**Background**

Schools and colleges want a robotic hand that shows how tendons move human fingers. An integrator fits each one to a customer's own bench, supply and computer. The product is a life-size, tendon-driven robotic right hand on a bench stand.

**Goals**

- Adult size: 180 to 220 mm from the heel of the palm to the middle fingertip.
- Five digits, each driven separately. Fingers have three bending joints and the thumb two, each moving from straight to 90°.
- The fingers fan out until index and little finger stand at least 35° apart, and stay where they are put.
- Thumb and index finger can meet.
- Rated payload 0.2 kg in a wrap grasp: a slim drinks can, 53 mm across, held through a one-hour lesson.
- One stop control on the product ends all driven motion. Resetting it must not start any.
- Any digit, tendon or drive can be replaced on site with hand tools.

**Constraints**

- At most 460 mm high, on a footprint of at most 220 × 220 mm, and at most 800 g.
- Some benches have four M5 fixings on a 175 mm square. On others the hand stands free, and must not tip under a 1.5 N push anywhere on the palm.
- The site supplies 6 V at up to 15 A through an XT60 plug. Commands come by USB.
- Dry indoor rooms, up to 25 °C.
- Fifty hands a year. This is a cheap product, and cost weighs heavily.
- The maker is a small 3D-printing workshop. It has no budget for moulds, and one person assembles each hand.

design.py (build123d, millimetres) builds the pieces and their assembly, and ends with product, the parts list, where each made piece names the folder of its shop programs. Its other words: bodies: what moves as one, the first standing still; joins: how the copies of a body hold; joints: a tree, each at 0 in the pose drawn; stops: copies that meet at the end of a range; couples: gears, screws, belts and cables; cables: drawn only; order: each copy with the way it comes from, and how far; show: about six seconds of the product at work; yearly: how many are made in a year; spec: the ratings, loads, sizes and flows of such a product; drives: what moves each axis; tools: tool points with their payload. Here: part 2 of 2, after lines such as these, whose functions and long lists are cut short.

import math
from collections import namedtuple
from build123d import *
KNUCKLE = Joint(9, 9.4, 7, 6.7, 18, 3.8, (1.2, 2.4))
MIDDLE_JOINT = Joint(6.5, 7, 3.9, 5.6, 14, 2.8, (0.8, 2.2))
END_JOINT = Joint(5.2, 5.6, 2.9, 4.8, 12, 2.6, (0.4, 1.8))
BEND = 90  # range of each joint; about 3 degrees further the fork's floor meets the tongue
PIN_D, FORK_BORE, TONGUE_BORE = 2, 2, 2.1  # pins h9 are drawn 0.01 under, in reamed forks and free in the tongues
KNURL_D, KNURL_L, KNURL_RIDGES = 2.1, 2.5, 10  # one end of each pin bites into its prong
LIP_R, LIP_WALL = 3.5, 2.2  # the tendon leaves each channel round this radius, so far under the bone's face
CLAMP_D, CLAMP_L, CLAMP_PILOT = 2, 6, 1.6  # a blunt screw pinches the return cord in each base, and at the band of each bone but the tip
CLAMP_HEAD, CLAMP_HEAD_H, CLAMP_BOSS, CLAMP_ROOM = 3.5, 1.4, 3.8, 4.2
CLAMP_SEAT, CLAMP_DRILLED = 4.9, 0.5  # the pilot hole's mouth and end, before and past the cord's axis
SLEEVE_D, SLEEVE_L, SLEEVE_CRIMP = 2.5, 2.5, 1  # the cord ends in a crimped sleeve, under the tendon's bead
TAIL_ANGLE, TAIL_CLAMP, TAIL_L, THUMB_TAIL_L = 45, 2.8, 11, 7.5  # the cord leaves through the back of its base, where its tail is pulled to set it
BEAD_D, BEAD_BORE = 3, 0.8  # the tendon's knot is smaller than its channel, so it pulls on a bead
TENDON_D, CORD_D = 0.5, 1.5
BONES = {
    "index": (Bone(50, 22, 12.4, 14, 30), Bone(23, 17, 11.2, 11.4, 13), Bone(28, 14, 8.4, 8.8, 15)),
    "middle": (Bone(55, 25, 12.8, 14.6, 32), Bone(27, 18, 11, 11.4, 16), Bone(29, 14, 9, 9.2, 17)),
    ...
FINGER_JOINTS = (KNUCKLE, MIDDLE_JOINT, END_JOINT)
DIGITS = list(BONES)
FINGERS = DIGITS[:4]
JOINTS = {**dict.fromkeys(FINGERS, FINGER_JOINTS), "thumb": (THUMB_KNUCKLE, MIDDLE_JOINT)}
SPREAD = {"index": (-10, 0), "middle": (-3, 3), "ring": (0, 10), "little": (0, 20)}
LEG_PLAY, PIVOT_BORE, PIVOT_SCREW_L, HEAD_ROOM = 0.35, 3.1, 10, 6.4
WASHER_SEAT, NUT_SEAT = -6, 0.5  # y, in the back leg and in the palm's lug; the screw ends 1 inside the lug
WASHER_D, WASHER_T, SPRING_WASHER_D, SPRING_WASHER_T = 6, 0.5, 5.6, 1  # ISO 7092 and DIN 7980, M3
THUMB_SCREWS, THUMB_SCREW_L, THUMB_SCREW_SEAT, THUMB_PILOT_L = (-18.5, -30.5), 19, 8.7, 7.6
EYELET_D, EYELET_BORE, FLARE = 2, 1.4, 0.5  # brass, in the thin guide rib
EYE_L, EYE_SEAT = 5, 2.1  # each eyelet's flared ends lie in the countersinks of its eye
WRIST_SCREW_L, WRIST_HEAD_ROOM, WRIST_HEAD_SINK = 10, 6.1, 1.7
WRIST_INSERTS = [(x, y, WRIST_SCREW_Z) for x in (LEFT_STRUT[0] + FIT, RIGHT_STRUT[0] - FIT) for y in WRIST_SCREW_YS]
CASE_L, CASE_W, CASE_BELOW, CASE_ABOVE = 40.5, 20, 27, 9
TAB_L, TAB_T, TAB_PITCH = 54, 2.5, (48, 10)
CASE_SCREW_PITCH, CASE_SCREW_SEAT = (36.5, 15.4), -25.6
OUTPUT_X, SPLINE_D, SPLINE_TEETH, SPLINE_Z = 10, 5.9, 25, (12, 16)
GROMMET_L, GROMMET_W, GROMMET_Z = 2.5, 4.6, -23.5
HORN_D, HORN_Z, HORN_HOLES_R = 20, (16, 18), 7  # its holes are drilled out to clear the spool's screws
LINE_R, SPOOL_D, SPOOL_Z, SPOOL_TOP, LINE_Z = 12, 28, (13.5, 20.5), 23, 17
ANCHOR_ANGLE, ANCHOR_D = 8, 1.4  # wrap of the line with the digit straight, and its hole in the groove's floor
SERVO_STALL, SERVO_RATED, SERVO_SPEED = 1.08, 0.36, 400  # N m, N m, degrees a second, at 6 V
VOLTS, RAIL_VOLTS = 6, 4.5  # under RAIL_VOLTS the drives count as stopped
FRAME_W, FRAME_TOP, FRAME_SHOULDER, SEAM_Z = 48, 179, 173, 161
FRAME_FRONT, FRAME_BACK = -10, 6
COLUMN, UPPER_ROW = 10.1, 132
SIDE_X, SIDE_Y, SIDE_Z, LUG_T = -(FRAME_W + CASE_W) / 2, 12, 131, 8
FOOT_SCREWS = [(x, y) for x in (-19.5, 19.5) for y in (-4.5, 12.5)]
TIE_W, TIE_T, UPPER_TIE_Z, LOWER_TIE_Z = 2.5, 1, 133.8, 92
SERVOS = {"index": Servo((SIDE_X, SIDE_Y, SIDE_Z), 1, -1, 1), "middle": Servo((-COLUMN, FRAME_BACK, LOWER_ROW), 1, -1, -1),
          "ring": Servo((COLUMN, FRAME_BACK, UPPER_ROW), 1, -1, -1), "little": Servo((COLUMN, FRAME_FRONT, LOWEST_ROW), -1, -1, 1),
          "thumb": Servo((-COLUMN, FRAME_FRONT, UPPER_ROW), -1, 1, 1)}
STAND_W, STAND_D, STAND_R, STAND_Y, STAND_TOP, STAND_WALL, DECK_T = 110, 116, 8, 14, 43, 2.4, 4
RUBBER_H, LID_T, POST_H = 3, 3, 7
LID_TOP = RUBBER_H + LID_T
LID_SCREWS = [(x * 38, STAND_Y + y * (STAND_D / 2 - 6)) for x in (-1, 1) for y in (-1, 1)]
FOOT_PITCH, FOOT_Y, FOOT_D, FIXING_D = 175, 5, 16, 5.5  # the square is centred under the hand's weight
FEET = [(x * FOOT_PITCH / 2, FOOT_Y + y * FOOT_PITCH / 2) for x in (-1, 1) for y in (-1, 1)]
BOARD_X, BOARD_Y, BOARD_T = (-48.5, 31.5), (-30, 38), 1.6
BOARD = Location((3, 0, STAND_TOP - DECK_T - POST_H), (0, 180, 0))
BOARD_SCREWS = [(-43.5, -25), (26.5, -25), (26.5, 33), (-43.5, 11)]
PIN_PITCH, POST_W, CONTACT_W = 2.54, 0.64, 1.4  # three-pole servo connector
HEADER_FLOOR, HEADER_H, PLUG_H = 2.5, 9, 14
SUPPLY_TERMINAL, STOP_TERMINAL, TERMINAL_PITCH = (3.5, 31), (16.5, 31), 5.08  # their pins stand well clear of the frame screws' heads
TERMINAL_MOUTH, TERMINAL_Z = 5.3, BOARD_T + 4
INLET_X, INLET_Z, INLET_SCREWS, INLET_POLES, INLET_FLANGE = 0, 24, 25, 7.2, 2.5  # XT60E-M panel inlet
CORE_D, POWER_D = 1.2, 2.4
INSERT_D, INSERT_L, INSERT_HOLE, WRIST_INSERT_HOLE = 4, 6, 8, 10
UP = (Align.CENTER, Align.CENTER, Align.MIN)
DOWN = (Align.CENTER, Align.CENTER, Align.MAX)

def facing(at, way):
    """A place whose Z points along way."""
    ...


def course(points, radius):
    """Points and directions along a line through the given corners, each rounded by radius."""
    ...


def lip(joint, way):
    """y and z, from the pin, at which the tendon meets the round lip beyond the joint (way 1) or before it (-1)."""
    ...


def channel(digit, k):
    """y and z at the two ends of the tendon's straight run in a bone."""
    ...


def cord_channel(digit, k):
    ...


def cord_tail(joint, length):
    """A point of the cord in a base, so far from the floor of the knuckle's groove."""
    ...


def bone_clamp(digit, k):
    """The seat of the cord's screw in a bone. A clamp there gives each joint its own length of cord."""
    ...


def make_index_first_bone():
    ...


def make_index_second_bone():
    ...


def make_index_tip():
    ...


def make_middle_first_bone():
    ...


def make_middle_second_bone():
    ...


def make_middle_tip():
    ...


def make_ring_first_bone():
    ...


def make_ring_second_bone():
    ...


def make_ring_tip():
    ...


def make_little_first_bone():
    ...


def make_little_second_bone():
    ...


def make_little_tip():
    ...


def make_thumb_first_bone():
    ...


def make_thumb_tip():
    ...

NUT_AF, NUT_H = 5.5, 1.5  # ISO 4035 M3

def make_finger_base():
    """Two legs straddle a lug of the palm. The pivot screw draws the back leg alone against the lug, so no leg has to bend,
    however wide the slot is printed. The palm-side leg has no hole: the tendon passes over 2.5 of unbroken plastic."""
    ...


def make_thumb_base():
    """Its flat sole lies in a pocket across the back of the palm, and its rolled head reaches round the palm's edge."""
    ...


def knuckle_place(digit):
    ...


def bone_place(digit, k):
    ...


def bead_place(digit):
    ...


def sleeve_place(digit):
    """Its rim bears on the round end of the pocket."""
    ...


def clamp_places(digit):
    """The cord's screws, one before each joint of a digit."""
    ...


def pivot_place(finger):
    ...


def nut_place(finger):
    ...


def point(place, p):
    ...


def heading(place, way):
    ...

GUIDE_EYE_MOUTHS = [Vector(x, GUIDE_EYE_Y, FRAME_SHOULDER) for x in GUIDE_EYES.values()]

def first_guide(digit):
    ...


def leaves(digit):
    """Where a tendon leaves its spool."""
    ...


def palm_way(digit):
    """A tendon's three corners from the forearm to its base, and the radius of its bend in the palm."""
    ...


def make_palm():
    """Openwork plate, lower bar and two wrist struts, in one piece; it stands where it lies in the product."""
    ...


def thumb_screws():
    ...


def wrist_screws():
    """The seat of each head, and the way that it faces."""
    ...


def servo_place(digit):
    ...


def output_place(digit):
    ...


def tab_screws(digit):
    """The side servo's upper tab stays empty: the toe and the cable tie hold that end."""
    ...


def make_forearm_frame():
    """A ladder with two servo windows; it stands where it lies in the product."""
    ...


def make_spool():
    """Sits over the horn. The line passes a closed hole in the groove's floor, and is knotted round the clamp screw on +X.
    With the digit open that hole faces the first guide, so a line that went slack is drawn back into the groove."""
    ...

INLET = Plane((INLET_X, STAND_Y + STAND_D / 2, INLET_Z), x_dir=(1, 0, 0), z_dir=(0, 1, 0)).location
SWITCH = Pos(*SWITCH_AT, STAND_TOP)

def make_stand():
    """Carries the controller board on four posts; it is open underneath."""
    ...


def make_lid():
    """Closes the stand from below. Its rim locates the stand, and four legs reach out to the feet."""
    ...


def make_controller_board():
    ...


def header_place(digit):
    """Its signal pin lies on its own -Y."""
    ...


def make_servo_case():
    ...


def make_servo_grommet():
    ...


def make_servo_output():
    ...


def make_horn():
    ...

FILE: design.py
def screw(d, length, head, high, drive, pointed=False):
    """The head bears on z = 0. drive: a hexagon socket's width, or None for a cross recess."""
    tip = 0.8 * d if pointed else 0.12 * d
    crown = 0.9 if drive and high > 0.8 * d else 0.62
    with BuildPart() as part:
        with BuildSketch(Plane.XZ):
            Polygon((0, -length), (0.1 * d if pointed else 0.38 * d, -length), (d / 2, tip - length), (d / 2, 0), (head / 2, 0),
                    (head / 2, high * (0.9 if crown > 0.8 else 0.5)), (crown * head / 2, high), (0, high), align=None)
        revolve(axis=Axis.Z)
        with BuildSketch(Plane.XY.offset(high)):
            if drive:
                RegularPolygon(drive / 2, 6, major_radius=False)
            else:
                Rectangle(0.55 * head, 0.14 * head)
                Rectangle(0.14 * head, 0.55 * head)
        extrude(amount=-0.55 * high, mode=Mode.SUBTRACT)
    return part.part


def tapping_screw(d, length):
    return screw(d, length, 1.9 * d, 0.83 * d, None, pointed=True)


def make_cord_sleeve():
    """Drawn as crimped on the cord's end."""
    outer, inner, dent = SLEEVE_D / 2, CORD_D / 2, (CORD_D - SLEEVE_CRIMP) / 2
    with BuildPart() as part:
        with BuildSketch(Plane.XZ):
            Polygon((inner, 0), (outer, 0), (outer, 0.5), (outer - dent, SLEEVE_L / 2), (outer, SLEEVE_L - 0.5), (outer, SLEEVE_L),
                    (inner, SLEEVE_L), (inner, SLEEVE_L - 0.5), (inner - dent, SLEEVE_L / 2), (inner, 0.5), align=None)
        revolve(axis=Axis.Z)
    return part.part


def washer(outside, thickness):
    with BuildPart() as part:
        Cylinder(outside / 2, thickness, align=UP)
        Cylinder(1.6, thickness, align=UP, mode=Mode.SUBTRACT)
    return part.part


def make_pivot_washer():
    return washer(WASHER_D, WASHER_T)


def make_pivot_spring_washer():
    """Drawn pressed flat; it stands 2 high when free."""
    with BuildPart() as part:
        add(washer(SPRING_WASHER_D, SPRING_WASHER_T))
        Box(SPRING_WASHER_D, 0.4, SPRING_WASHER_T, align=(Align.MIN, Align.CENTER, Align.MIN), mode=Mode.SUBTRACT)
    return part.part


def make_insert():
    with BuildPart() as part:
        Cylinder(INSERT_D / 2, INSERT_L, align=DOWN)
        Cylinder(1.5, INSERT_L, align=DOWN, mode=Mode.SUBTRACT)
    return part.part


def make_pin(joint):
    with BuildPart() as part:
        Cylinder(PIN_D / 2 - 0.005, joint.pin, align=UP)
        chamfer(part.edges().filter_by(GeomType.CIRCLE), 0.2)
        with BuildSketch(Plane.XY.offset(joint.pin - KNURL_L)), PolarLocations(KNURL_D / 2, KNURL_RIDGES):
            Polygon((0, 0), (-0.2, 0.2), (-0.2, -0.2), align=None)
        extrude(amount=KNURL_L - 0.3)
    return part.part


def make_tendon_bead():
    with BuildPart() as part:
        Sphere(BEAD_D / 2)
        Cylinder(BEAD_BORE / 2, BEAD_D, mode=Mode.SUBTRACT)
    return part.part


def make_eyelet():
    """Pushed through its eye; setting pliers then flare its tail like its head."""
    outer, inner = EYELET_D / 2, EYELET_BORE / 2
    with BuildPart() as part:
        with BuildSketch(Plane.XZ):
            Polygon((inner + FLARE, 0), (inner, -FLARE), (inner, FLARE - EYE_L), (inner + FLARE, -EYE_L),
                    (outer + FLARE, -EYE_L), (outer, FLARE - EYE_L), (outer, -FLARE), (outer + FLARE, 0), align=None)
        revolve(axis=Axis.Z)
    return part.part


def make_pivot_nut():
    with BuildPart() as part:
        with BuildSketch():
            RegularPolygon(NUT_AF / 2, 6, major_radius=False)
            Circle(1.5, mode=Mode.SUBTRACT)
        extrude(amount=NUT_H)
    return part.part


def cable_tie(corners, head):
    with BuildPart() as part:
        with BuildSketch():
            Polygon(*corners, align=None)
            offset(amount=TIE_T)
            with Locations(head):
                RectangleRounded(4.6, 4.6, 0.8)
            Polygon(*corners, align=None, mode=Mode.SUBTRACT)
        extrude(amount=TIE_W)
        with Locations(head):
            Box(4.4, 4.4, 6, align=UP)
    return part.part


PACK = COLUMN + CASE_W / 2
CASE_BOTTOMS = (FRAME_BACK - CASE_BELOW, FRAME_FRONT + CASE_BELOW)
CASE_TOPS = (FRAME_FRONT - CASE_ABOVE, FRAME_BACK + CASE_ABOVE)


def make_upper_tie():
    half, outer = FRAME_W / 2, SIDE_X - CASE_W / 2
    return cable_tie([(outer, SIDE_Y - CASE_BELOW), (-PACK, CASE_TOPS[0] - 0.5), (-COLUMN - 4, CASE_BOTTOMS[0]), (PACK, CASE_BOTTOMS[0]), (half, FRAME_FRONT), (half, FRAME_BACK),
                      (PACK, CASE_TOPS[1]), (0, CASE_BOTTOMS[1] + 0.8), (-half, SIDE_Y + CASE_ABOVE), (outer, SIDE_Y + CASE_ABOVE)], (half + 2.6, FRAME_FRONT + 2.3))


def make_lower_tie():
    half = FRAME_W / 2
    return cable_tie([(-half, FRAME_FRONT), (-PACK, CASE_BOTTOMS[0]), (0, CASE_BOTTOMS[0]), (PACK, CASE_TOPS[0]), (half, FRAME_FRONT), (half, FRAME_BACK),
                      (PACK, CASE_BOTTOMS[1]), (0, CASE_BOTTOMS[1]), (-PACK, CASE_TOPS[1]), (-half, FRAME_BACK)], (-half - 2.6, FRAME_FRONT + 2.3))


def plug_outline(grow=0):
    """Two bevelled corners key the plug."""
    x, y = 1.3 + grow, 3.9 + grow
    return Face(Wire.make_polygon([(-x, -y), (x - 0.7, -y), (x, 0.7 - y), (x, y - 0.7), (x - 0.7, y), (-x, y)]))


POLES = GridLocations(0, PIN_PITCH, 1, 3).locations


def make_servo_header():
    with BuildPart() as part:
        Box(4.6, 9.8, HEADER_H, align=UP)
        extrude(plug_outline(0.05).moved(Pos(0, 0, HEADER_FLOOR)), amount=HEADER_H, dir=(0, 0, 1), mode=Mode.SUBTRACT)
        with Locations(*POLES):
            Box(POST_W, POST_W, HEADER_FLOOR, align=UP, mode=Mode.SUBTRACT)
    return part.part


def make_header_pin():
    with BuildPart() as part:
        Box(POST_W, POST_W, HEADER_H - 0.5, align=UP)
        Cylinder(0.47, 3, align=DOWN)
    return part.part


def make_servo_plug():
    with BuildPart() as part:
        extrude(plug_outline(), amount=PLUG_H, dir=(0, 0, 1))
        with Locations(*POLES):
            Box(CONTACT_W, CONTACT_W, PLUG_H, align=UP, mode=Mode.SUBTRACT)
    return part.part


def make_plug_contact():
    """Crimped to its core; it is drawn a little closer than the pin that it grips."""
    with BuildPart() as part:
        Box(CONTACT_W, CONTACT_W, PLUG_H, align=UP)
        Box(POST_W - 0.04, POST_W - 0.04, HEADER_H - 2, align=UP, mode=Mode.SUBTRACT)
    return part.part


def make_power_inlet():
    with BuildPart() as part:
        with BuildSketch():
            SlotOverall(34, 15)
            with GridLocations(INLET_SCREWS, 0, 2, 1):
                Circle(1.6, mode=Mode.SUBTRACT)
        extrude(amount=INLET_FLANGE)
        Box(16, 8.4, 9, align=DOWN)
        with BuildSketch(Plane.XY.offset(INLET_FLANGE)):  # keyed mouth round two pins; minus lies on its bevelled side, +X
            Polygon((-7, -3.3), (5, -3.3), (7, -1.4), (7, 1.4), (5, 3.3), (-7, 3.3), align=None)
            with GridLocations(INLET_POLES, 0, 2, 1):
                Circle(1.75, mode=Mode.SUBTRACT)
        extrude(amount=-8, mode=Mode.SUBTRACT)
        with Locations((0, 0, -9)), GridLocations(INLET_POLES, 0, 2, 1):  # solder cups
            Cylinder(2.1, 4, align=DOWN)
    return part.part


def make_stop_switch():
    with BuildPart() as part:
        Box(21, 15, 2, align=UP)
        Box(19, 12.7, 11, align=DOWN)
        with BuildSketch(Plane.XZ):
            Polygon((-8.3, 2), (8.3, 2), (8.3, 5), (0, 3), (-8.3, 2.4), align=None)
        extrude(amount=5, both=True)
        with BuildSketch(Plane.XZ):  # spring barbs behind the panel
            Polygon((-9.5, -7), (9.5, -7), (10.1, -STAND_WALL), (-10.1, -STAND_WALL), align=None)
        extrude(amount=3, both=True)
        with Locations((0, 0, -11)), GridLocations(7, 0, 2, 1):
            Box(0.8, 4.8, 6, align=DOWN)
    return part.part


def make_foot():
    with BuildPart() as part:
        Cone(FOOT_D / 2 - 0.8, FOOT_D / 2, RUBBER_H, align=DOWN)
        Hole(FIXING_D / 2)
    return part.part


def wrap(digit, angle):
    """Turns the spool so that its +X lies that far past the point where the line leaves it for its first guide."""
    _, out, end, side = SERVOS[digit]
    reach = first_guide(digit) - output_place(digit).position
    lean = math.degrees(math.asin(LINE_R / math.hypot(reach.X, reach.Z)) - side * math.atan2(reach.X, reach.Z))
    return output_place(digit) * Rot(0, 0, out * side * (angle - lean + 90 * end))


def spool_place(digit):
    return wrap(digit, ANCHOR_ANGLE)


# ================================================================ assembly
if __name__ == "__main__":
    finger_base, servo_case, servo_output, horn, spool = make_finger_base(), make_servo_case(), make_servo_output(), make_horn(), make_spool()
    knuckle_pin, middle_pin, end_pin = map(make_pin, FINGER_JOINTS)
    clamp_screw, spool_screw, thumb_screw, tab_screw = tapping_screw(2.2, 4.5), tapping_screw(2.2, 6.5), tapping_screw(2.2, THUMB_SCREW_L), tapping_screw(2.9, 9.5)
    pivot_screw, wrist_screw, foot_screw = screw(3, PIVOT_SCREW_L, 5.7, 1.65, 2), screw(3, WRIST_SCREW_L, 5.7, 1.65, 2), screw(3, 10, 5.5, 3, 2.5)
    horn_screw, lid_screw, case_screw = screw(3, 6, 5.6, 2.4, None), screw(3, 10, 5.7, 1.65, 2), screw(1.8, 19, 3.6, 1.3, None)
    insert, eyelet, bead = make_insert(), make_eyelet(), make_tendon_bead()
    sleeve, cord_screw = make_cord_sleeve(), screw(CLAMP_D, CLAMP_L, CLAMP_HEAD, CLAMP_HEAD_H, 1.5)
    pivot_washer, spring_washer = make_pivot_washer(), make_pivot_spring_washer()
    pivot_nut, grommet, foot = make_pivot_nut(), make_servo_grommet(), make_foot()
    header, header_pin, plug, contact = make_servo_header(), make_header_pin(), make_servo_plug(), make_plug_contact()
    to_palm, to_back, under = Rot(-90, 0, 0), Rot(90, 0, 0), Rot(180, 0, 0)
    assembly = Compound(children=[
        Location() * make_forearm_frame(),  # Forearm frame-1
        Location() * make_palm(),  # Palm-1
        *[knuckle_place(f) * finger_base for f in FINGERS],  # Finger base
        bone_place("index", 0) * make_index_first_bone(),  # Index first bone-1
        bone_place("index", 1) * make_index_second_bone(),  # Index second bone-1
        bone_place("index", 2) * make_index_tip(),  # Index tip-1
        bone_place("middle", 0) * make_middle_first_bone(),  # Middle first bone-1
        bone_place("middle", 1) * make_middle_second_bone(),  # Middle second bone-1
        bone_place("middle", 2) * make_middle_tip(),  # Middle tip-1
        bone_place("ring", 0) * make_ring_first_bone(),  # Ring first bone-1
        bone_place("ring", 1) * make_ring_second_bone(),  # Ring second bone-1
        bone_place("ring", 2) * make_ring_tip(),  # Ring tip-1
        bone_place("little", 0) * make_little_first_bone(),  # Little first bone-1
        bone_place("little", 1) * make_little_second_bone(),  # Little second bone-1
        bone_place("little", 2) * make_little_tip(),  # Little tip-1
        knuckle_place("thumb") * make_thumb_base(),  # Thumb base-1
        bone_place("thumb", 0) * make_thumb_first_bone(),  # Thumb first bone-1
        bone_place("thumb", 1) * make_thumb_tip(),  # Thumb tip-1
        *[bone_place(d, 0) * Location((-KNUCKLE.pin / 2, 0, 0), (0, 90, 0)) * knuckle_pin for d in DIGITS],  # Knuckle pin
        *[bone_place(d, 1) * Location((-MIDDLE_JOINT.pin / 2, 0, 0), (0, 90, 0)) * middle_pin for d in DIGITS],  # Middle pin
        *[bone_place(f, 2) * Location((-END_JOINT.pin / 2, 0, 0), (0, 90, 0)) * end_pin for f in FINGERS],  # End pin
        *[bead_place(d) * bead for d in DIGITS],  # Tendon bead
        *[sleeve_place(d) * sleeve for d in DIGITS],  # Cord sleeve
        *[place * cord_screw for d in DIGITS for place in clamp_places(d)],  # Cord screw
        *[pivot_place(f) * Pos(0, WASHER_SEAT, 0) * to_back * pivot_washer for f in FINGERS],  # Pivot washer
        *[pivot_place(f) * Pos(0, WASHER_SEAT - WASHER_T, 0) * to_back * spring_washer for f in FINGERS],  # Pivot spring washer
        *[pivot_place(f) * Pos(0, WASHER_SEAT - WASHER_T - SPRING_WASHER_T, 0) * to_back * pivot_screw for f in FINGERS],  # Pivot screw
        *[nut_place(f) * pivot_nut for f in FINGERS],  # Pivot nut
        *[Pos(seat) * to_palm * thumb_screw for seat in thumb_screws()],  # Thumb screw
        *[Pos(mouth) * eyelet for mouth in GUIDE_EYE_MOUTHS],  # Tendon eyelet
        *[facing(seat, way) * wrist_screw for seat, way in wrist_screws()],  # Wrist screw
        *[facing(at, (at[0], 0, 0)) * insert for at in WRIST_INSERTS],  # Insert
        *[Pos(x, y, STAND_TOP) * under * insert for x, y in FOOT_SCREWS],  # Insert
        *[Pos(x, y, LID_TOP) * under * insert for x, y in LID_SCREWS],  # Insert
        *[servo_place(d) * servo_case for d in DIGITS],  # Servo case
        *[spool_place(d) * servo_output for d in DIGITS],  # Servo output
        *[servo_place(d) * grommet for d in DIGITS],  # Servo grommet
        *[servo_place(d) * Pos(0, 0, CASE_SCREW_SEAT) * at * under * case_screw for d in DIGITS for at in GridLocations(*CASE_SCREW_PITCH, 2, 2)],  # Servo case screw
        *[at * Pos(0, 0, TAB_T) * tab_screw for d in DIGITS for at in tab_screws(d)],  # Tab screw
        *[spool_place(d) * horn for d in DIGITS],  # Horn
        *[spool_place(d) * Pos(0, 0, HORN_Z[1]) * horn_screw for d in DIGITS],  # Horn screw
        *[spool_place(d) * spool for d in DIGITS],  # Spool
        *[spool_place(d) * Pos(0, s * HORN_HOLES_R, HORN_Z[0]) * under * spool_screw for d in DIGITS for s in (1, -1)],  # Spool screw
        *[spool_place(d) * Pos(HORN_HOLES_R, 0, SPOOL_TOP) * clamp_screw for d in DIGITS],  # Line clamp screw
        Pos(0, 0, UPPER_TIE_Z) * make_upper_tie(),  # Upper cable tie-1
        Pos(0, 0, LOWER_TIE_Z) * make_lower_tie(),  # Lower cable tie-1
        Location() * make_stand(),  # Stand-1
        Location() * make_lid(),  # Lid-1
        *[Pos(x, y, STAND_TOP - DECK_T) * under * foot_screw for x, y in FOOT_SCREWS],  # Frame screw
        *[Pos(x, y, RUBBER_H) * under * lid_screw for x, y in LID_SCREWS],  # Lid screw
        *[Pos(x, y, RUBBER_H) * foot for x, y in FEET],  # Foot
        BOARD * make_controller_board(),  # Controller board-1
        *[BOARD * Pos(x, y, BOARD_T) * tab_screw for x, y in BOARD_SCREWS],  # Board screw
        *[header_place(d) * header for d in DIGITS],  # Servo header
        *[header_place(d) * at * header_pin for d in DIGITS for at in POLES],  # Header pin
        *[header_place(d) * Pos(0, 0, HEADER_FLOOR) * plug for d in DIGITS],  # Servo plug
        *[header_place(d) * Pos(0, 0, HEADER_FLOOR) * at * contact for d in DIGITS for at in POLES],  # Plug contact
        INLET * make_power_inlet(),  # Power inlet-1
        *[INLET * Pos(s * INLET_SCREWS / 2, 0, INLET_FLANGE) * tab_screw for s in (1, -1)],  # Inlet screw
        SWITCH * make_stop_switch(),  # Stop switch-1
    ])


# ================================================================ how it works
def take_up(joint):
    """Tendon drawn in as the joint bends through its range and the tendon lifts into a chord between the two lips."""
    turn, reach = math.radians(BEND) / 2, lip(joint, 1)[1] - lip(joint, -1)[1]
    return reach * (1 - math.cos(turn)) + 2 * (joint.arm + LIP_R) * math.sin(turn) - 2 * LIP_R * turn


# 34.6 mm of tendon and 165 degrees of spool close a finger; 23.6 mm and 113 degrees the thumb. Half a turn takes in 37.7 mm.
STROKE = {d: round(math.degrees(sum(map(take_up, JOINTS[d])) / LINE_R)) for d in DIGITS}
NUMBER = {d: k + 1 for k, d in enumerate(DIGITS)}
PIN_NAMES = ("Knuckle pin", "Middle pin", "End pin")


def segments(digit):
    """Each bone of a digit: its piece, its pin, its body, the body before it and the joint between them."""
    names = ("first bone", "tip") if digit == "thumb" else ("first bone", "second bone", "tip")
    joints = ("knuckle", "end joint") if digit == "thumb" else ("knuckle", "middle joint", "end joint")
    bodies = [base_body(digit), *(f"{digit} {n}" for n in names)]
    return [(f"{digit.title()} {n}", f"{PIN_NAMES[k]}-{NUMBER[digit]}", bodies[k + 1], bodies[k], f"{digit} {joints[k]}") for k, n in enumerate(names)]


def base_body(digit):
    return "frame" if digit == "thumb" else f"{digit} base"


def base_copy(digit):
    return "Thumb base-1" if digit == "thumb" else f"Finger base-{NUMBER[digit]}"


def copies(name, first, last=None):
    return [f"{name}-{k}" for k in range(first, (last or first) + 1)]


def spool_screws(digit):
    n = NUMBER[digit]
    return [*copies("Spool screw", 2 * n - 1, 2 * n), f"Line clamp screw-{n}"]


def tab_screw_copies(digit):
    before = sum(len(tab_screws(d)) for d in DIGITS[:NUMBER[digit] - 1])
    return copies("Tab screw", before + 1, before + len(tab_screws(digit)))


def cord_screws(digit):
    before = sum(len(BONES[d]) for d in DIGITS[:NUMBER[digit] - 1])
    return copies("Cord screw", before + 1, before + len(BONES[digit]))


def on(body, spots, place=Location()):
    return [[body, list(point(place, p)), list(heading(place, way))] for p, way in spots]


def through_bones(digit, ends):
    """Along each bone's channel; the line crosses the joints straight."""
    spots = []
    for k, (_, _, body, _, _) in enumerate(segments(digit)):
        start, end = map(Vector, ends(k))
        spots += on(body, course([start - (0, 0, 2), start, end, end + (0, 0, 2)], LIP_R)[1:-1], bone_place(digit, k))
    return spots


def tendon(digit):
    """From the clamp screw round the spool, up the forearm, across the wrist and through the palm, to the bead in the fingertip."""
    _, out, _, side = SERVOS[digit]
    back, top = -out * side, SPOOL_TOP + TENDON_D / 2
    line = on(f"{digit} spool", [((HORN_HOLES_R + 2.4, 0, top), (1, 0, 0)), ((LINE_R - 1.2, 0, top), (1, 0, -0.3)), ((LINE_R, 0, SPOOL_Z[1] + 1), (0, 0, -1)), ((LINE_R, 0, LINE_Z + 0.7), (0, 0, -1))], spool_place(digit))
    line += on(f"{digit} spool", [((LINE_R, 0, LINE_Z), (0, back, 0))], wrap(digit, ANCHOR_ANGLE - 4))
    corners, radius = palm_way(digit)
    under_lip = Vector(0, *lip(JOINTS[digit][0], -1))
    if digit == "thumb":
        line += on("frame", course(corners, radius) + [(point(bone_place(digit, 0), under_lip), heading(bone_place(digit, 0), ABOVE))])
    else:
        if digit == "little":
            line += on("frame", course([leaves(digit), first_guide(digit), *corners], radius)[:-1])
        else:
            line += on("frame", course([leaves(digit), first_guide(digit), *corners[:2]], 3)[:-1] + course(corners, radius)[1:-1])
        in_base = [point(knuckle_place(digit), p) for p in (under_lip, under_lip + (0, 0, 2))]
        line += on(base_body(digit), course([*corners[1:], *in_base], LIP_R)[1:-1])
    return line + through_bones(digit, lambda k: [(0, y, z) for y, z in channel(digit, k)])

def return_cord(digit):
    """One length of braided latex shock cord, which stretches 100% and may be worked to 75%: about 1.55 N, and 0.049 N more for
    each per cent. It has no knots. It is threaded from the tip until its sleeve seats; then its tail is pulled on a spring balance
    and one screw is closed after the other: at 2.3 N (15%) for an end joint, 2.5 N (20%) for a middle joint and the thumb's end
    joint, 3 N (30%) for a knuckle and 2.8 N (25%) for the thumb's. Each is turned until the cord stays put with the tail let go and
    the joint shut by hand, and an eighth of a turn further. The same screws reset it, or free it for a new one.
    Shut, it is stretched 39 to 64%. At the knuckle it gives 11.5 N mm straight and 34 shut, where the finger's weight asks 5.
    The pull that bends a joint rises with its angle, from 1.6 N at the knuckle, 1.8 at the middle joint and 2.1 at the end joint
    to between 2.5 and 3.1 N: the knuckle leads, and the finger rests at any part of the stroke."""
    joint, clear = JOINTS[digit][0], CLAMP_D / 2 + 0.3
    inward = (cord_tail(joint, 0) - cord_tail(joint, 1)).normalized()
    # Its tail and each joint's span are drawn, but not the pinched bit under a screw
    spans = [on(base_body(digit), [(cord_tail(joint, length), inward) for length in (TAIL_L if digit in FINGERS else THUMB_TAIL_L, TAIL_CLAMP + clear)], bone_place(digit, 0)),
             on(base_body(digit), course([cord_tail(joint, TAIL_CLAMP - clear), cord_tail(joint, 0), (0, -joint.cord, 0)], 1.5)[:-1], bone_place(digit, 0))]
    for k, (_, _, body, _, _) in enumerate(segments(digit)):
        start, end = map(Vector, cord_channel(digit, k))
        way, place = (end - start).normalized(), bone_place(digit, k)
        if k + 1 < len(BONES[digit]):
            clamp = bone_clamp(digit, k) - (CLAMP_SEAT, 0, 0)
            spans[-1] += on(body, [(start, way), (clamp - way * clear, way)], place)
            spans.append(on(body, [(clamp + way * clear, way), (end, way)], place))
        else:
            spans[-1] += on(body, [(start, way), (end, way)], place)
    return spans


# Corners of each servo's lead between its grommet and its window in the deck
LEAD_WAYS = {
    "index": [(SIDE_X, -11.5, 103.5), (-21.6, -12.2, 97.5), (-21.6, -12.2, 55), (-12, -16, 45.5), (25.2, -16, 45.5)],
    "middle": [(-COLUMN, -17.5, 47.5), (27, -16, 47.5)],
    "ring": [(COLUMN, -17.5, 105.5), (21.4, -17.5, 105.5), (21.4, -12.2, 96.5), (21.4, -12.2, 60), (28.8, -16, 53)],
    "little": [(COLUMN, 13.5, 49.5), (10.6, 21.5, 45.5), (28.5, 21.5, 45.5), (28.5, 8, 46.5)],
    "thumb": [(-COLUMN, 13.5, 158.6), (21.3, 13.5, 158.6), (21.3, 8.2, 145), (21.3, 8.2, 68), (26, 8, 60)],
}
LEAD_DIPS = {"index": 3.8, "middle": 5.2, "ring": 6.6, "little": 5.2, "thumb": 3.8}  # under the plugs, the leads lie one below another
CORES = {-1: "orange plastic", 0: "red plastic", 1: "brown plastic"}  # signal, +6 V, ground


def servo_lead(digit, core):
    seat = header_place(digit)
    beside = Vector(0, core * CORE_D, 0)
    grommet = point(servo_place(digit), (CASE_L / 2 + GROMMET_L, 0, GROMMET_Z))
    drop = Vector(LEAD_WAYS[digit][-1])
    socket = point(seat, (0, core * PIN_PITCH, HEADER_FLOOR + PLUG_H))
    under = socket - (0, 0, LEAD_DIPS[digit])
    corners = [grommet, *map(Vector, LEAD_WAYS[digit]), Vector(drop.X, drop.Y, under.Z), Vector(under.X + 2, drop.Y, under.Z)]
    # A lead is sold 300 long; it is cut to this way, and its plug is crimped on again.
    return on("frame", course([*(c + beside for c in corners), under, socket], 3.7))


def power_lead(start, terminal, side):
    """Into the mouth of a screw terminal, at the pole on that side along x."""
    mouth = point(BOARD, (terminal[0] - side * TERMINAL_PITCH / 2, terminal[1] + TERMINAL_MOUTH, TERMINAL_Z))
    return on("frame", [(start, (0, -1, 0)), (mouth, (0, -1, 0))])


# Red leaves the XT60's square side for J1.1, black its bevelled side for J1.2. The rocker's blades take flag receptacles.
power_leads = [(power_lead(point(INLET, (s * INLET_POLES / 2, 0, -13)), SUPPLY_TERMINAL, s), colour) for s, colour in ((-1, "red plastic"), (1, "black plastic"))]
power_leads += [(power_lead(point(SWITCH, (s * 3.5, -2.4, -15.5)), STOP_TERMINAL, s), "red plastic") for s in (-1, 1)]


def put(names, way=None, travel=20):
    return {"put": names, "from": list(way), "travel": travel} if way else {"put": names}


def digit_group(digit):
    place, n = bone_place(digit, 0), NUMBER[digit]
    steps = [put([base_copy(digit)])]
    for piece, pin, *_ in segments(digit):
        steps += [put([f"{piece}-1"], heading(place, (0, 0, 1))), put([pin], heading(place, (1, 0, 0)), 30)]
    steps += [put([f"{name}-{n}"], heading(place, PALM_SIDE), 10) for name in ("Cord sleeve", "Tendon bead")]
    steps += [put([name], heading(at, ABOVE)) for name, at in zip(cord_screws(digit), clamp_places(digit))][::-1]
    return {"group": digit, "steps": steps}


def pivot_parts(finger):
    return [f"{name}-{NUMBER[finger]}" for name in ("Pivot washer", "Pivot spring washer", "Pivot screw")]


def servo_steps(digit):
    n, way = NUMBER[digit], (0, SERVOS[digit].out, 0)
    return [put([f"Servo case-{n}", f"Servo output-{n}", f"Servo grommet-{n}", *copies("Servo case screw", 4 * n - 3, 4 * n)], LEFT if digit == "index" else way, 50),
            put(tab_screw_copies(digit), way)]


def spool_steps(digit):
    n, way = NUMBER[digit], (0, SERVOS[digit].out, 0)
    *fixing, clamp = spool_screws(digit)
    steps = [put([f"Spool-{n}"]), put([f"Horn-{n}"], (0, -way[1], 0)), put(fixing, (0, -way[1], 0)), put([clamp], way)]
    return [{"group": f"{digit} winder", "steps": steps}, put([f"@{digit} winder"], way), put([f"Horn screw-{n}"], way)]


def connectors(housing, pole):
    return [put([f"{housing}-{n}", *copies(pole, 3 * n - 2, 3 * n)], BELOW) for n in NUMBER.values()]


def grip(**shares):
    return {f"{d} servo": round(STROKE[d] * shares.get(d, 0)) for d in DIGITS}


def printed(name, finish="black plastic"):
    return {name: {"folder": name.lower().replace(" ", "_"), "material": "PETG", "finish": finish}}


# The rated payload is a slim drinks can, 53 across. Laid on the heel, it has its axis at y 35.5 and z 255; the hooked fingers press it
# into the corner of heel and palm, and the thumb stays open. It holds at a friction of 0.2 with the holding current's 6.7 N in each tendon.
WRAP = {"index": 0.74, "middle": 0.78, "ring": 0.78, "little": 0.72}  # shares of the stroke at which the fingertips meet it
CAN_AXIS = (0, 5.5, 56.5)  # from the middle tip's pin, in that pose
PINCH = {"index": 0.92, "thumb": 0.47}  # shares of the stroke at which the thumb's pad meets the side of the index tip
SERVO = "MG996R metal-gear hobby servo 6 V 2.5 A, 1.08 N m, 180 degrees"
HEADER, PLUG = "shrouded header 3 x 2.54, 3 A", "JR plug 3 x 2.54, 3 A"
BLACK = "blackened steel"
LEFT, RIGHT, BACK, PALM_SIDE, BELOW, ABOVE = (-1, 0, 0), (1, 0, 0), (0, -1, 0), (0, 1, 0), (0, 0, -1), (0, 0, 1)
pieces = {**printed("Forearm frame"), **printed("Palm", "white plastic")}
for name in ("Finger base", "Thumb base", *(s[0] for d in DIGITS for s in segments(d)), "Spool", "Stand", "Lid"):
    pieces |= printed(name)
pieces |= {
    "Controller board": {"folder": "controller_board", "material": "FR4", "finish": "green plastic"},
    **{name: {"bought": f"knurled hinge pin {PIN_D} x {joint.pin}", "material": "stainless steel 304", "finish": "steel"} for name, joint in zip(PIN_NAMES, FINGER_JOINTS)},
    "Tendon bead": {"bought": "brass bead 3, drilled 0.8", "material": "brass C360", "finish": "brass"},
    "Cord sleeve": {"bought": f"crimp sleeve {SLEEVE_D} x {SLEEVE_L} for {CORD_D} cord", "material": "brass C260", "finish": "brass"},
    "Cord screw": {"bought": f"thread-forming screw for plastics {CLAMP_D} x {CLAMP_L}, pan head T6, flat end", "material": "bolt steel 23MnB4", "finish": BLACK,
                   "threads": [{"male": True, "d": CLAMP_D, "pitch": -0.9, "from": [0, 0, 0], "to": [0, 0, -CLAMP_L]}]},
    "Pivot screw": {"bought": f"ISO7380 M3x{PIVOT_SCREW_L}", "finish": BLACK},  # with a nylon locking patch, and both washers captive on it
    "Pivot spring washer": {"bought": "spring washer DIN 7980 M3", "material": "spring steel", "finish": BLACK},
    "Pivot washer": {"bought": "small washer ISO 7092 M3", "material": "mild steel S235", "finish": BLACK},
    "Pivot nut": {"bought": "ISO4035 M3", "finish": BLACK},
    "Thumb screw": {"bought": f"TAPPING 2.2x{THUMB_SCREW_L}"},
    "Tendon eyelet": {"bought": "tubular eyelet 2 x 0.3 x 6", "material": "brass C260", "finish": "brass", "set": True},
    "Wrist screw": {"bought": f"ISO7380 M3x{WRIST_SCREW_L}", "finish": BLACK},
    "Insert": {"bought": "INSERT M3x6"},
    "Servo case": {"bought": SERVO, "material": "ABS", "finish": "black plastic", "grams": 51},
    "Servo output": {"bought": SERVO, "material": "brass C360", "finish": "brass", "grams": 2.4,
                     "threads": [{"male": False, "d": 3, "pitch": 0.5, "from": [0, 0, SPLINE_Z[1]], "to": [0, 0, SPLINE_Z[1] - 6]}]},
    "Servo case screw": {"bought": SERVO, "material": "cold-heading steel C10C", "finish": "zinc steel", "grams": 0.4},
    "Servo grommet": {"bought": SERVO, "material": "rubber", "finish": "black rubber"},
    "Tab screw": {"bought": "TAPPING 2.9x9.5", "finish": BLACK},
    "Horn": {"bought": "round servo horn 20 mm, 25 teeth", "material": "PA6", "finish": "black plastic", "grams": 1},
    "Horn screw": {"bought": "ISO7045 M3x6", "finish": BLACK},  # with a nylon locking patch
    "Spool screw": {"bought": "TAPPING 2.2x6.5", "finish": BLACK},
    "Line clamp screw": {"bought": "TAPPING 2.2x4.5", "finish": BLACK},
    "Upper cable tie": {"bought": "cable tie 2.5 x 250", "material": "PA6", "finish": "black plastic", "flexible": True},
    "Lower cable tie": {"bought": "cable tie 2.5 x 200", "material": "PA6", "finish": "black plastic", "flexible": True},
    "Frame screw": {"bought": "ISO4762 M3x10"},
    "Lid screw": {"bought": "ISO7380 M3x10"},
    "Foot": {"bought": f"self-adhesive rubber ring foot {FOOT_D} x {RUBBER_H}, bore {FIXING_D}", "material": "rubber", "finish": "black rubber"},
    "Board screw": {"bought": "TAPPING 2.9x9.5"},
    "Servo header": {"bought": HEADER, "material": "PBT-GF30", "finish": "black plastic"},
    "Header pin": {"bought": HEADER, "material": "brass C260", "finish": "brass"},
    "Servo plug": {"bought": PLUG, "material": "PA6", "finish": "black plastic"},
    "Plug contact": {"bought": PLUG, "material": "phosphor bronze", "finish": "brass"},
    "Power inlet": {"bought": "XT60E-M panel socket 30 A", "material": "PA6", "finish": "yellow plastic", "grams": 6},
    "Inlet screw": {"bought": "TAPPING 2.9x9.5", "finish": BLACK},
    "Stop switch": {"bought": "latching rocker switch 20 A 14 V DC, snap-in 19 x 13", "material": "PA6", "finish": "red plastic", "grams": 5},
}

bodies = {"frame": ["Forearm frame-1"]}
joints, couples, drives, stops = [], [], [], []
joins = [*([eyelet, "Forearm frame-1", "stake"] for eyelet in copies("Tendon eyelet", 1, 3)),
         *([f"Insert-{k}", "Forearm frame-1" if k <= 8 else "Stand-1", "press"] for k in range(1, 13)),  # knurled, and melted in
         *([f, "Lid-1", "glue"] for f in copies("Foot", 1, 4)),
         ["Upper cable tie-1", "Forearm frame-1", "tie"], ["Lower cable tie-1", "Forearm frame-1", "tie"], ["Stop switch-1", "Stand-1", "snap"]]
# Fingers that stand in the way are spread first.
AFTER = {"middle": {"little spread": 20, "ring spread": 10, "index spread": -10}, "ring": {"little spread": 20}}
for digit, n in NUMBER.items():
    if digit in FINGERS:
        # Set by hand. 250 N from the pivot screw hold 0.37 N m; after 0.2 mm of creep the spring washer still gives 150 N
        # and 0.22 N m, against 0.07 from the index tendon in a full grip.
        bodies[base_body(digit)] = [base_copy(digit), cord_screws(digit)[0]]
        joints.append({"name": f"{digit} spread", "type": "hinge", "on": "frame", "moves": base_body(digit), "at": list(pivot_place(digit).position), "axis": [0, 1, 0],
                       "range": list(SPREAD[digit]), "holds_by": [base_copy(digit), "Palm-1"], **({"after": AFTER[digit]} if digit in AFTER else {})})
        stops += [{"joint": f"{digit} spread", "at": end, "between": [base_copy(digit), "Palm-1"]} for end in SPREAD[digit]]
    bodies[f"{digit} spool"] = [f"Servo output-{n}", f"Horn-{n}", f"Horn screw-{n}", f"Spool-{n}", *spool_screws(digit)]
    joints.append({"name": f"{digit} servo", "type": "hinge", "on": "frame", "moves": f"{digit} spool", "at": list(point(output_place(digit), (0, 0, CASE_ABOVE))),
                   "axis": [0, SERVOS[digit].side, 0], "range": [0, STROKE[digit]]})
    drives.append({"joint": f"{digit} servo", "by": [f"Servo case-{n}", f"Servo output-{n}"], "rated": SERVO_RATED, "peak": SERVO_STALL, "speed": SERVO_SPEED})
    for pole in range(3 * n - 2, 3 * n + 1):
        joins += [[f"Header pin-{pole}", "Controller board-1", "solder"], [f"Plug contact-{pole}", f"Header pin-{pole}", "press"]]  # a sprung contact that pulls off by hand
    before = base_copy(digit)
    for k, (piece, pin, body, parent, joint) in enumerate(segments(digit)):
        place = bone_place(digit, k)
        bodies[body] = [f"{piece}-1", pin, *cord_screws(digit)[k + 1:k + 2]]
        joins.append([pin, f"{piece}-1", "press"])
        joints.append({"name": joint, "type": "hinge", "on": parent, "moves": body, "at": list(place.position), "axis": list(heading(place, (-1, 0, 0))), "range": [0, BEND]})
        # The cords keep each joint within about 30 degrees of an even share, the knuckle first; a bone that meets the object stops, and the others go on
        couples.append({"follows": joint, "drive": f"{digit} servo", "ratio": BEND / STROKE[digit], "cable": True})
        stops.append({"joint": joint, "at": 0, "between": [f"{piece}-1", before]})
        before = f"{piece}-1"
    bodies[body] += [f"Cord sleeve-{n}", f"Tendon bead-{n}"]

order = [
    put(["Forearm frame-1"]), put(copies("Insert", 1, 2), LEFT), put(copies("Insert", 3, 4), RIGHT), put(copies("Insert", 5, 8), BELOW), put(copies("Tendon eyelet", 1, 3), ABOVE, 10),
    {"group": "stand", "steps": [put(["Stand-1"]), put(copies("Insert", 9, 12), BELOW), put(["Power inlet-1"], PALM_SIDE), put(copies("Inlet screw", 1, 2), PALM_SIDE),
                                 put(["Stop switch-1"], ABOVE, 25)]},
    put(["@stand"], BELOW), put(copies("Frame screw", 1, 4), BELOW, 45),
    *(step for d in reversed(DIGITS) for step in servo_steps(d)),
    {"put": ["Upper cable tie-1"], "in_place": "tied"}, {"put": ["Lower cable tie-1"], "in_place": "tied"},
    put(["Palm-1"], ABOVE, 30), put(copies("Wrist screw", 1, 2), LEFT), put(copies("Wrist screw", 3, 4), RIGHT),
    *(step for f in FINGERS for step in (digit_group(f), put([f"Pivot nut-{NUMBER[f]}"], PALM_SIDE), put([f"@{f}"], heading(knuckle_place(f), (0, 0, 1)), 160),
                                         *(put([p], BACK) for p in pivot_parts(f)))),
    digit_group("thumb"), put(["@thumb"], BACK, 30), put(copies("Thumb screw", 1, 2), PALM_SIDE),
    {"group": "board", "steps": [put(["Controller board-1"]), *connectors("Servo header", "Header pin")]},
    put(["@board"], BELOW, 40), put(copies("Board screw", 1, 4), BELOW, 40), *connectors("Servo plug", "Plug contact"),
    put(["Lid-1"], BELOW), put(copies("Lid screw", 1, 4), BELOW), put(copies("Foot", 1, 4), BELOW),
    *(step for d in DIGITS for step in spool_steps(d)),
]

product = {
    "name": "Tendon-driven robotic hand",
    "yearly": 50,
    "pieces": pieces,
    "bodies": bodies,
    "joins": joins,
    "joints": joints,
    "stops": stops,
    "couples": couples,
    "drives": drives,
    # The rating is for a wrap grasp, and the tool point is the can's axis. A fingertip alone carries load only on its pad, since the cord
    # merely opens it. 0.2 kg on the level middle finger, with its cord, asks 211 N mm / 7 mm = 30 N at the knuckle. Friction of 0.15 round the
    # tendon's 76 degrees of bends makes that 37 N, or 0.44 N m and 1.1 A; the index asks as much, with 27 N and 112 degrees. The limit is 1.25 A.
    "tools": [{"on": "Middle tip-1", "at": list(point(bone_place("middle", 2), CAN_AXIS)), "payload_kg": 0.2}],
    # Supply: 6 V, 15 A from an outside unit, through the XT60 inlet and 1.5 mm2 leads to terminal J1 (1 plus, 2 minus) and the 15 A fuse F1.
    # Logic rail: 5 V, 30 mA for the Arduino Nano, from J1 by fuse F7, diode D1 and a low-dropout regulator. USB brings its commands; D1 keeps it off the servos.
    # Servo rail: 6 V, 12.5 A with all five stalled; from F1 by terminal J2 through the stop switch and back, so the switch cuts all drives and leaves the Nano running.
    # Restart interlock: the Nano reads that rail at A2, through the divider R16 and R17. Under 4.5 V it ends all pulses and forgets every stroke, so
    # resetting the switch moves nothing. Only a new command arms it again, and its first pulses open the hand.
    # Servos: index J3, middle J4, ring J5, little J6, thumb J7; each has its driver and potentiometer inside, 2.5 A at stall, and a three-core lead with a keyed plug.
    # Each has a pulse from D6 to D2, a 50 milliohm shunt that the Nano reads at A3 to A7, and a resettable 1.1 A fuse (F2 to F6),
    # which passes the starting current but opens after some seconds of stall.
    # Grip: the Nano starts a stroke at 40 degrees a second and goes on at 130. At 0.9 A (the rated 0.36 N m, 30 N of tendon) it stops that
    # digit and eases it to 0.2 A. That is 1.2 W: a framed servo rises 22 to 30 K for good, to 55 C in a room at 25, and its PETG frame bears 70.
    # Lift: it goes on to 1.25 A (0.5 N m, 42 N) and stays. Heat above 1.2 W is summed for each servo; at 200 J, which is a minute of the
    # fingertip load's 0.75 A and 6 K more, the digit lets go slowly and rests until half of that has gone.
    "cables": [
        *({"d": TENDON_D, "finish": "grey plastic", "through": tendon(d)} for d in DIGITS),  # braided polyethylene, 400 N; 30 N in a grip, 17 MPa on the round lips
        *({"d": CORD_D, "finish": "black rubber", "through": span} for d in DIGITS for span in return_cord(d)),
        *({"d": CORE_D, "finish": colour, "through": servo_lead(d, core)} for d in DIGITS for core, colour in CORES.items()),
        *({"d": POWER_D, "finish": colour, "through": way} for way, colour in power_leads),
    ],
    "order": order,
    "show": [
        {"move": grip(**WRAP), "seconds": 1.1},
        {"move": grip(), "seconds": 0.8},
        {"move": grip(**PINCH), "seconds": 1.2},
        {"move": grip(little=1, ring=1, middle=1, **PINCH), "seconds": 1.3},
        {"move": grip(little=1, ring=1, thumb=PINCH["thumb"]), "seconds": 1},
        {"move": grip(little=1, ring=1, thumb=0.95), "seconds": 0.5},
        {"move": grip(), "seconds": 1.2},
    ],
    # Mass: 500 g for hand and forearm, an estimate, and 150 g for the stand with its electrics.
    "spec": {"grams": 650, "volts": VOLTS, "watts": 75, "mates": [["Lid-1", f"holes {FOOT_PITCH}"]]},
}
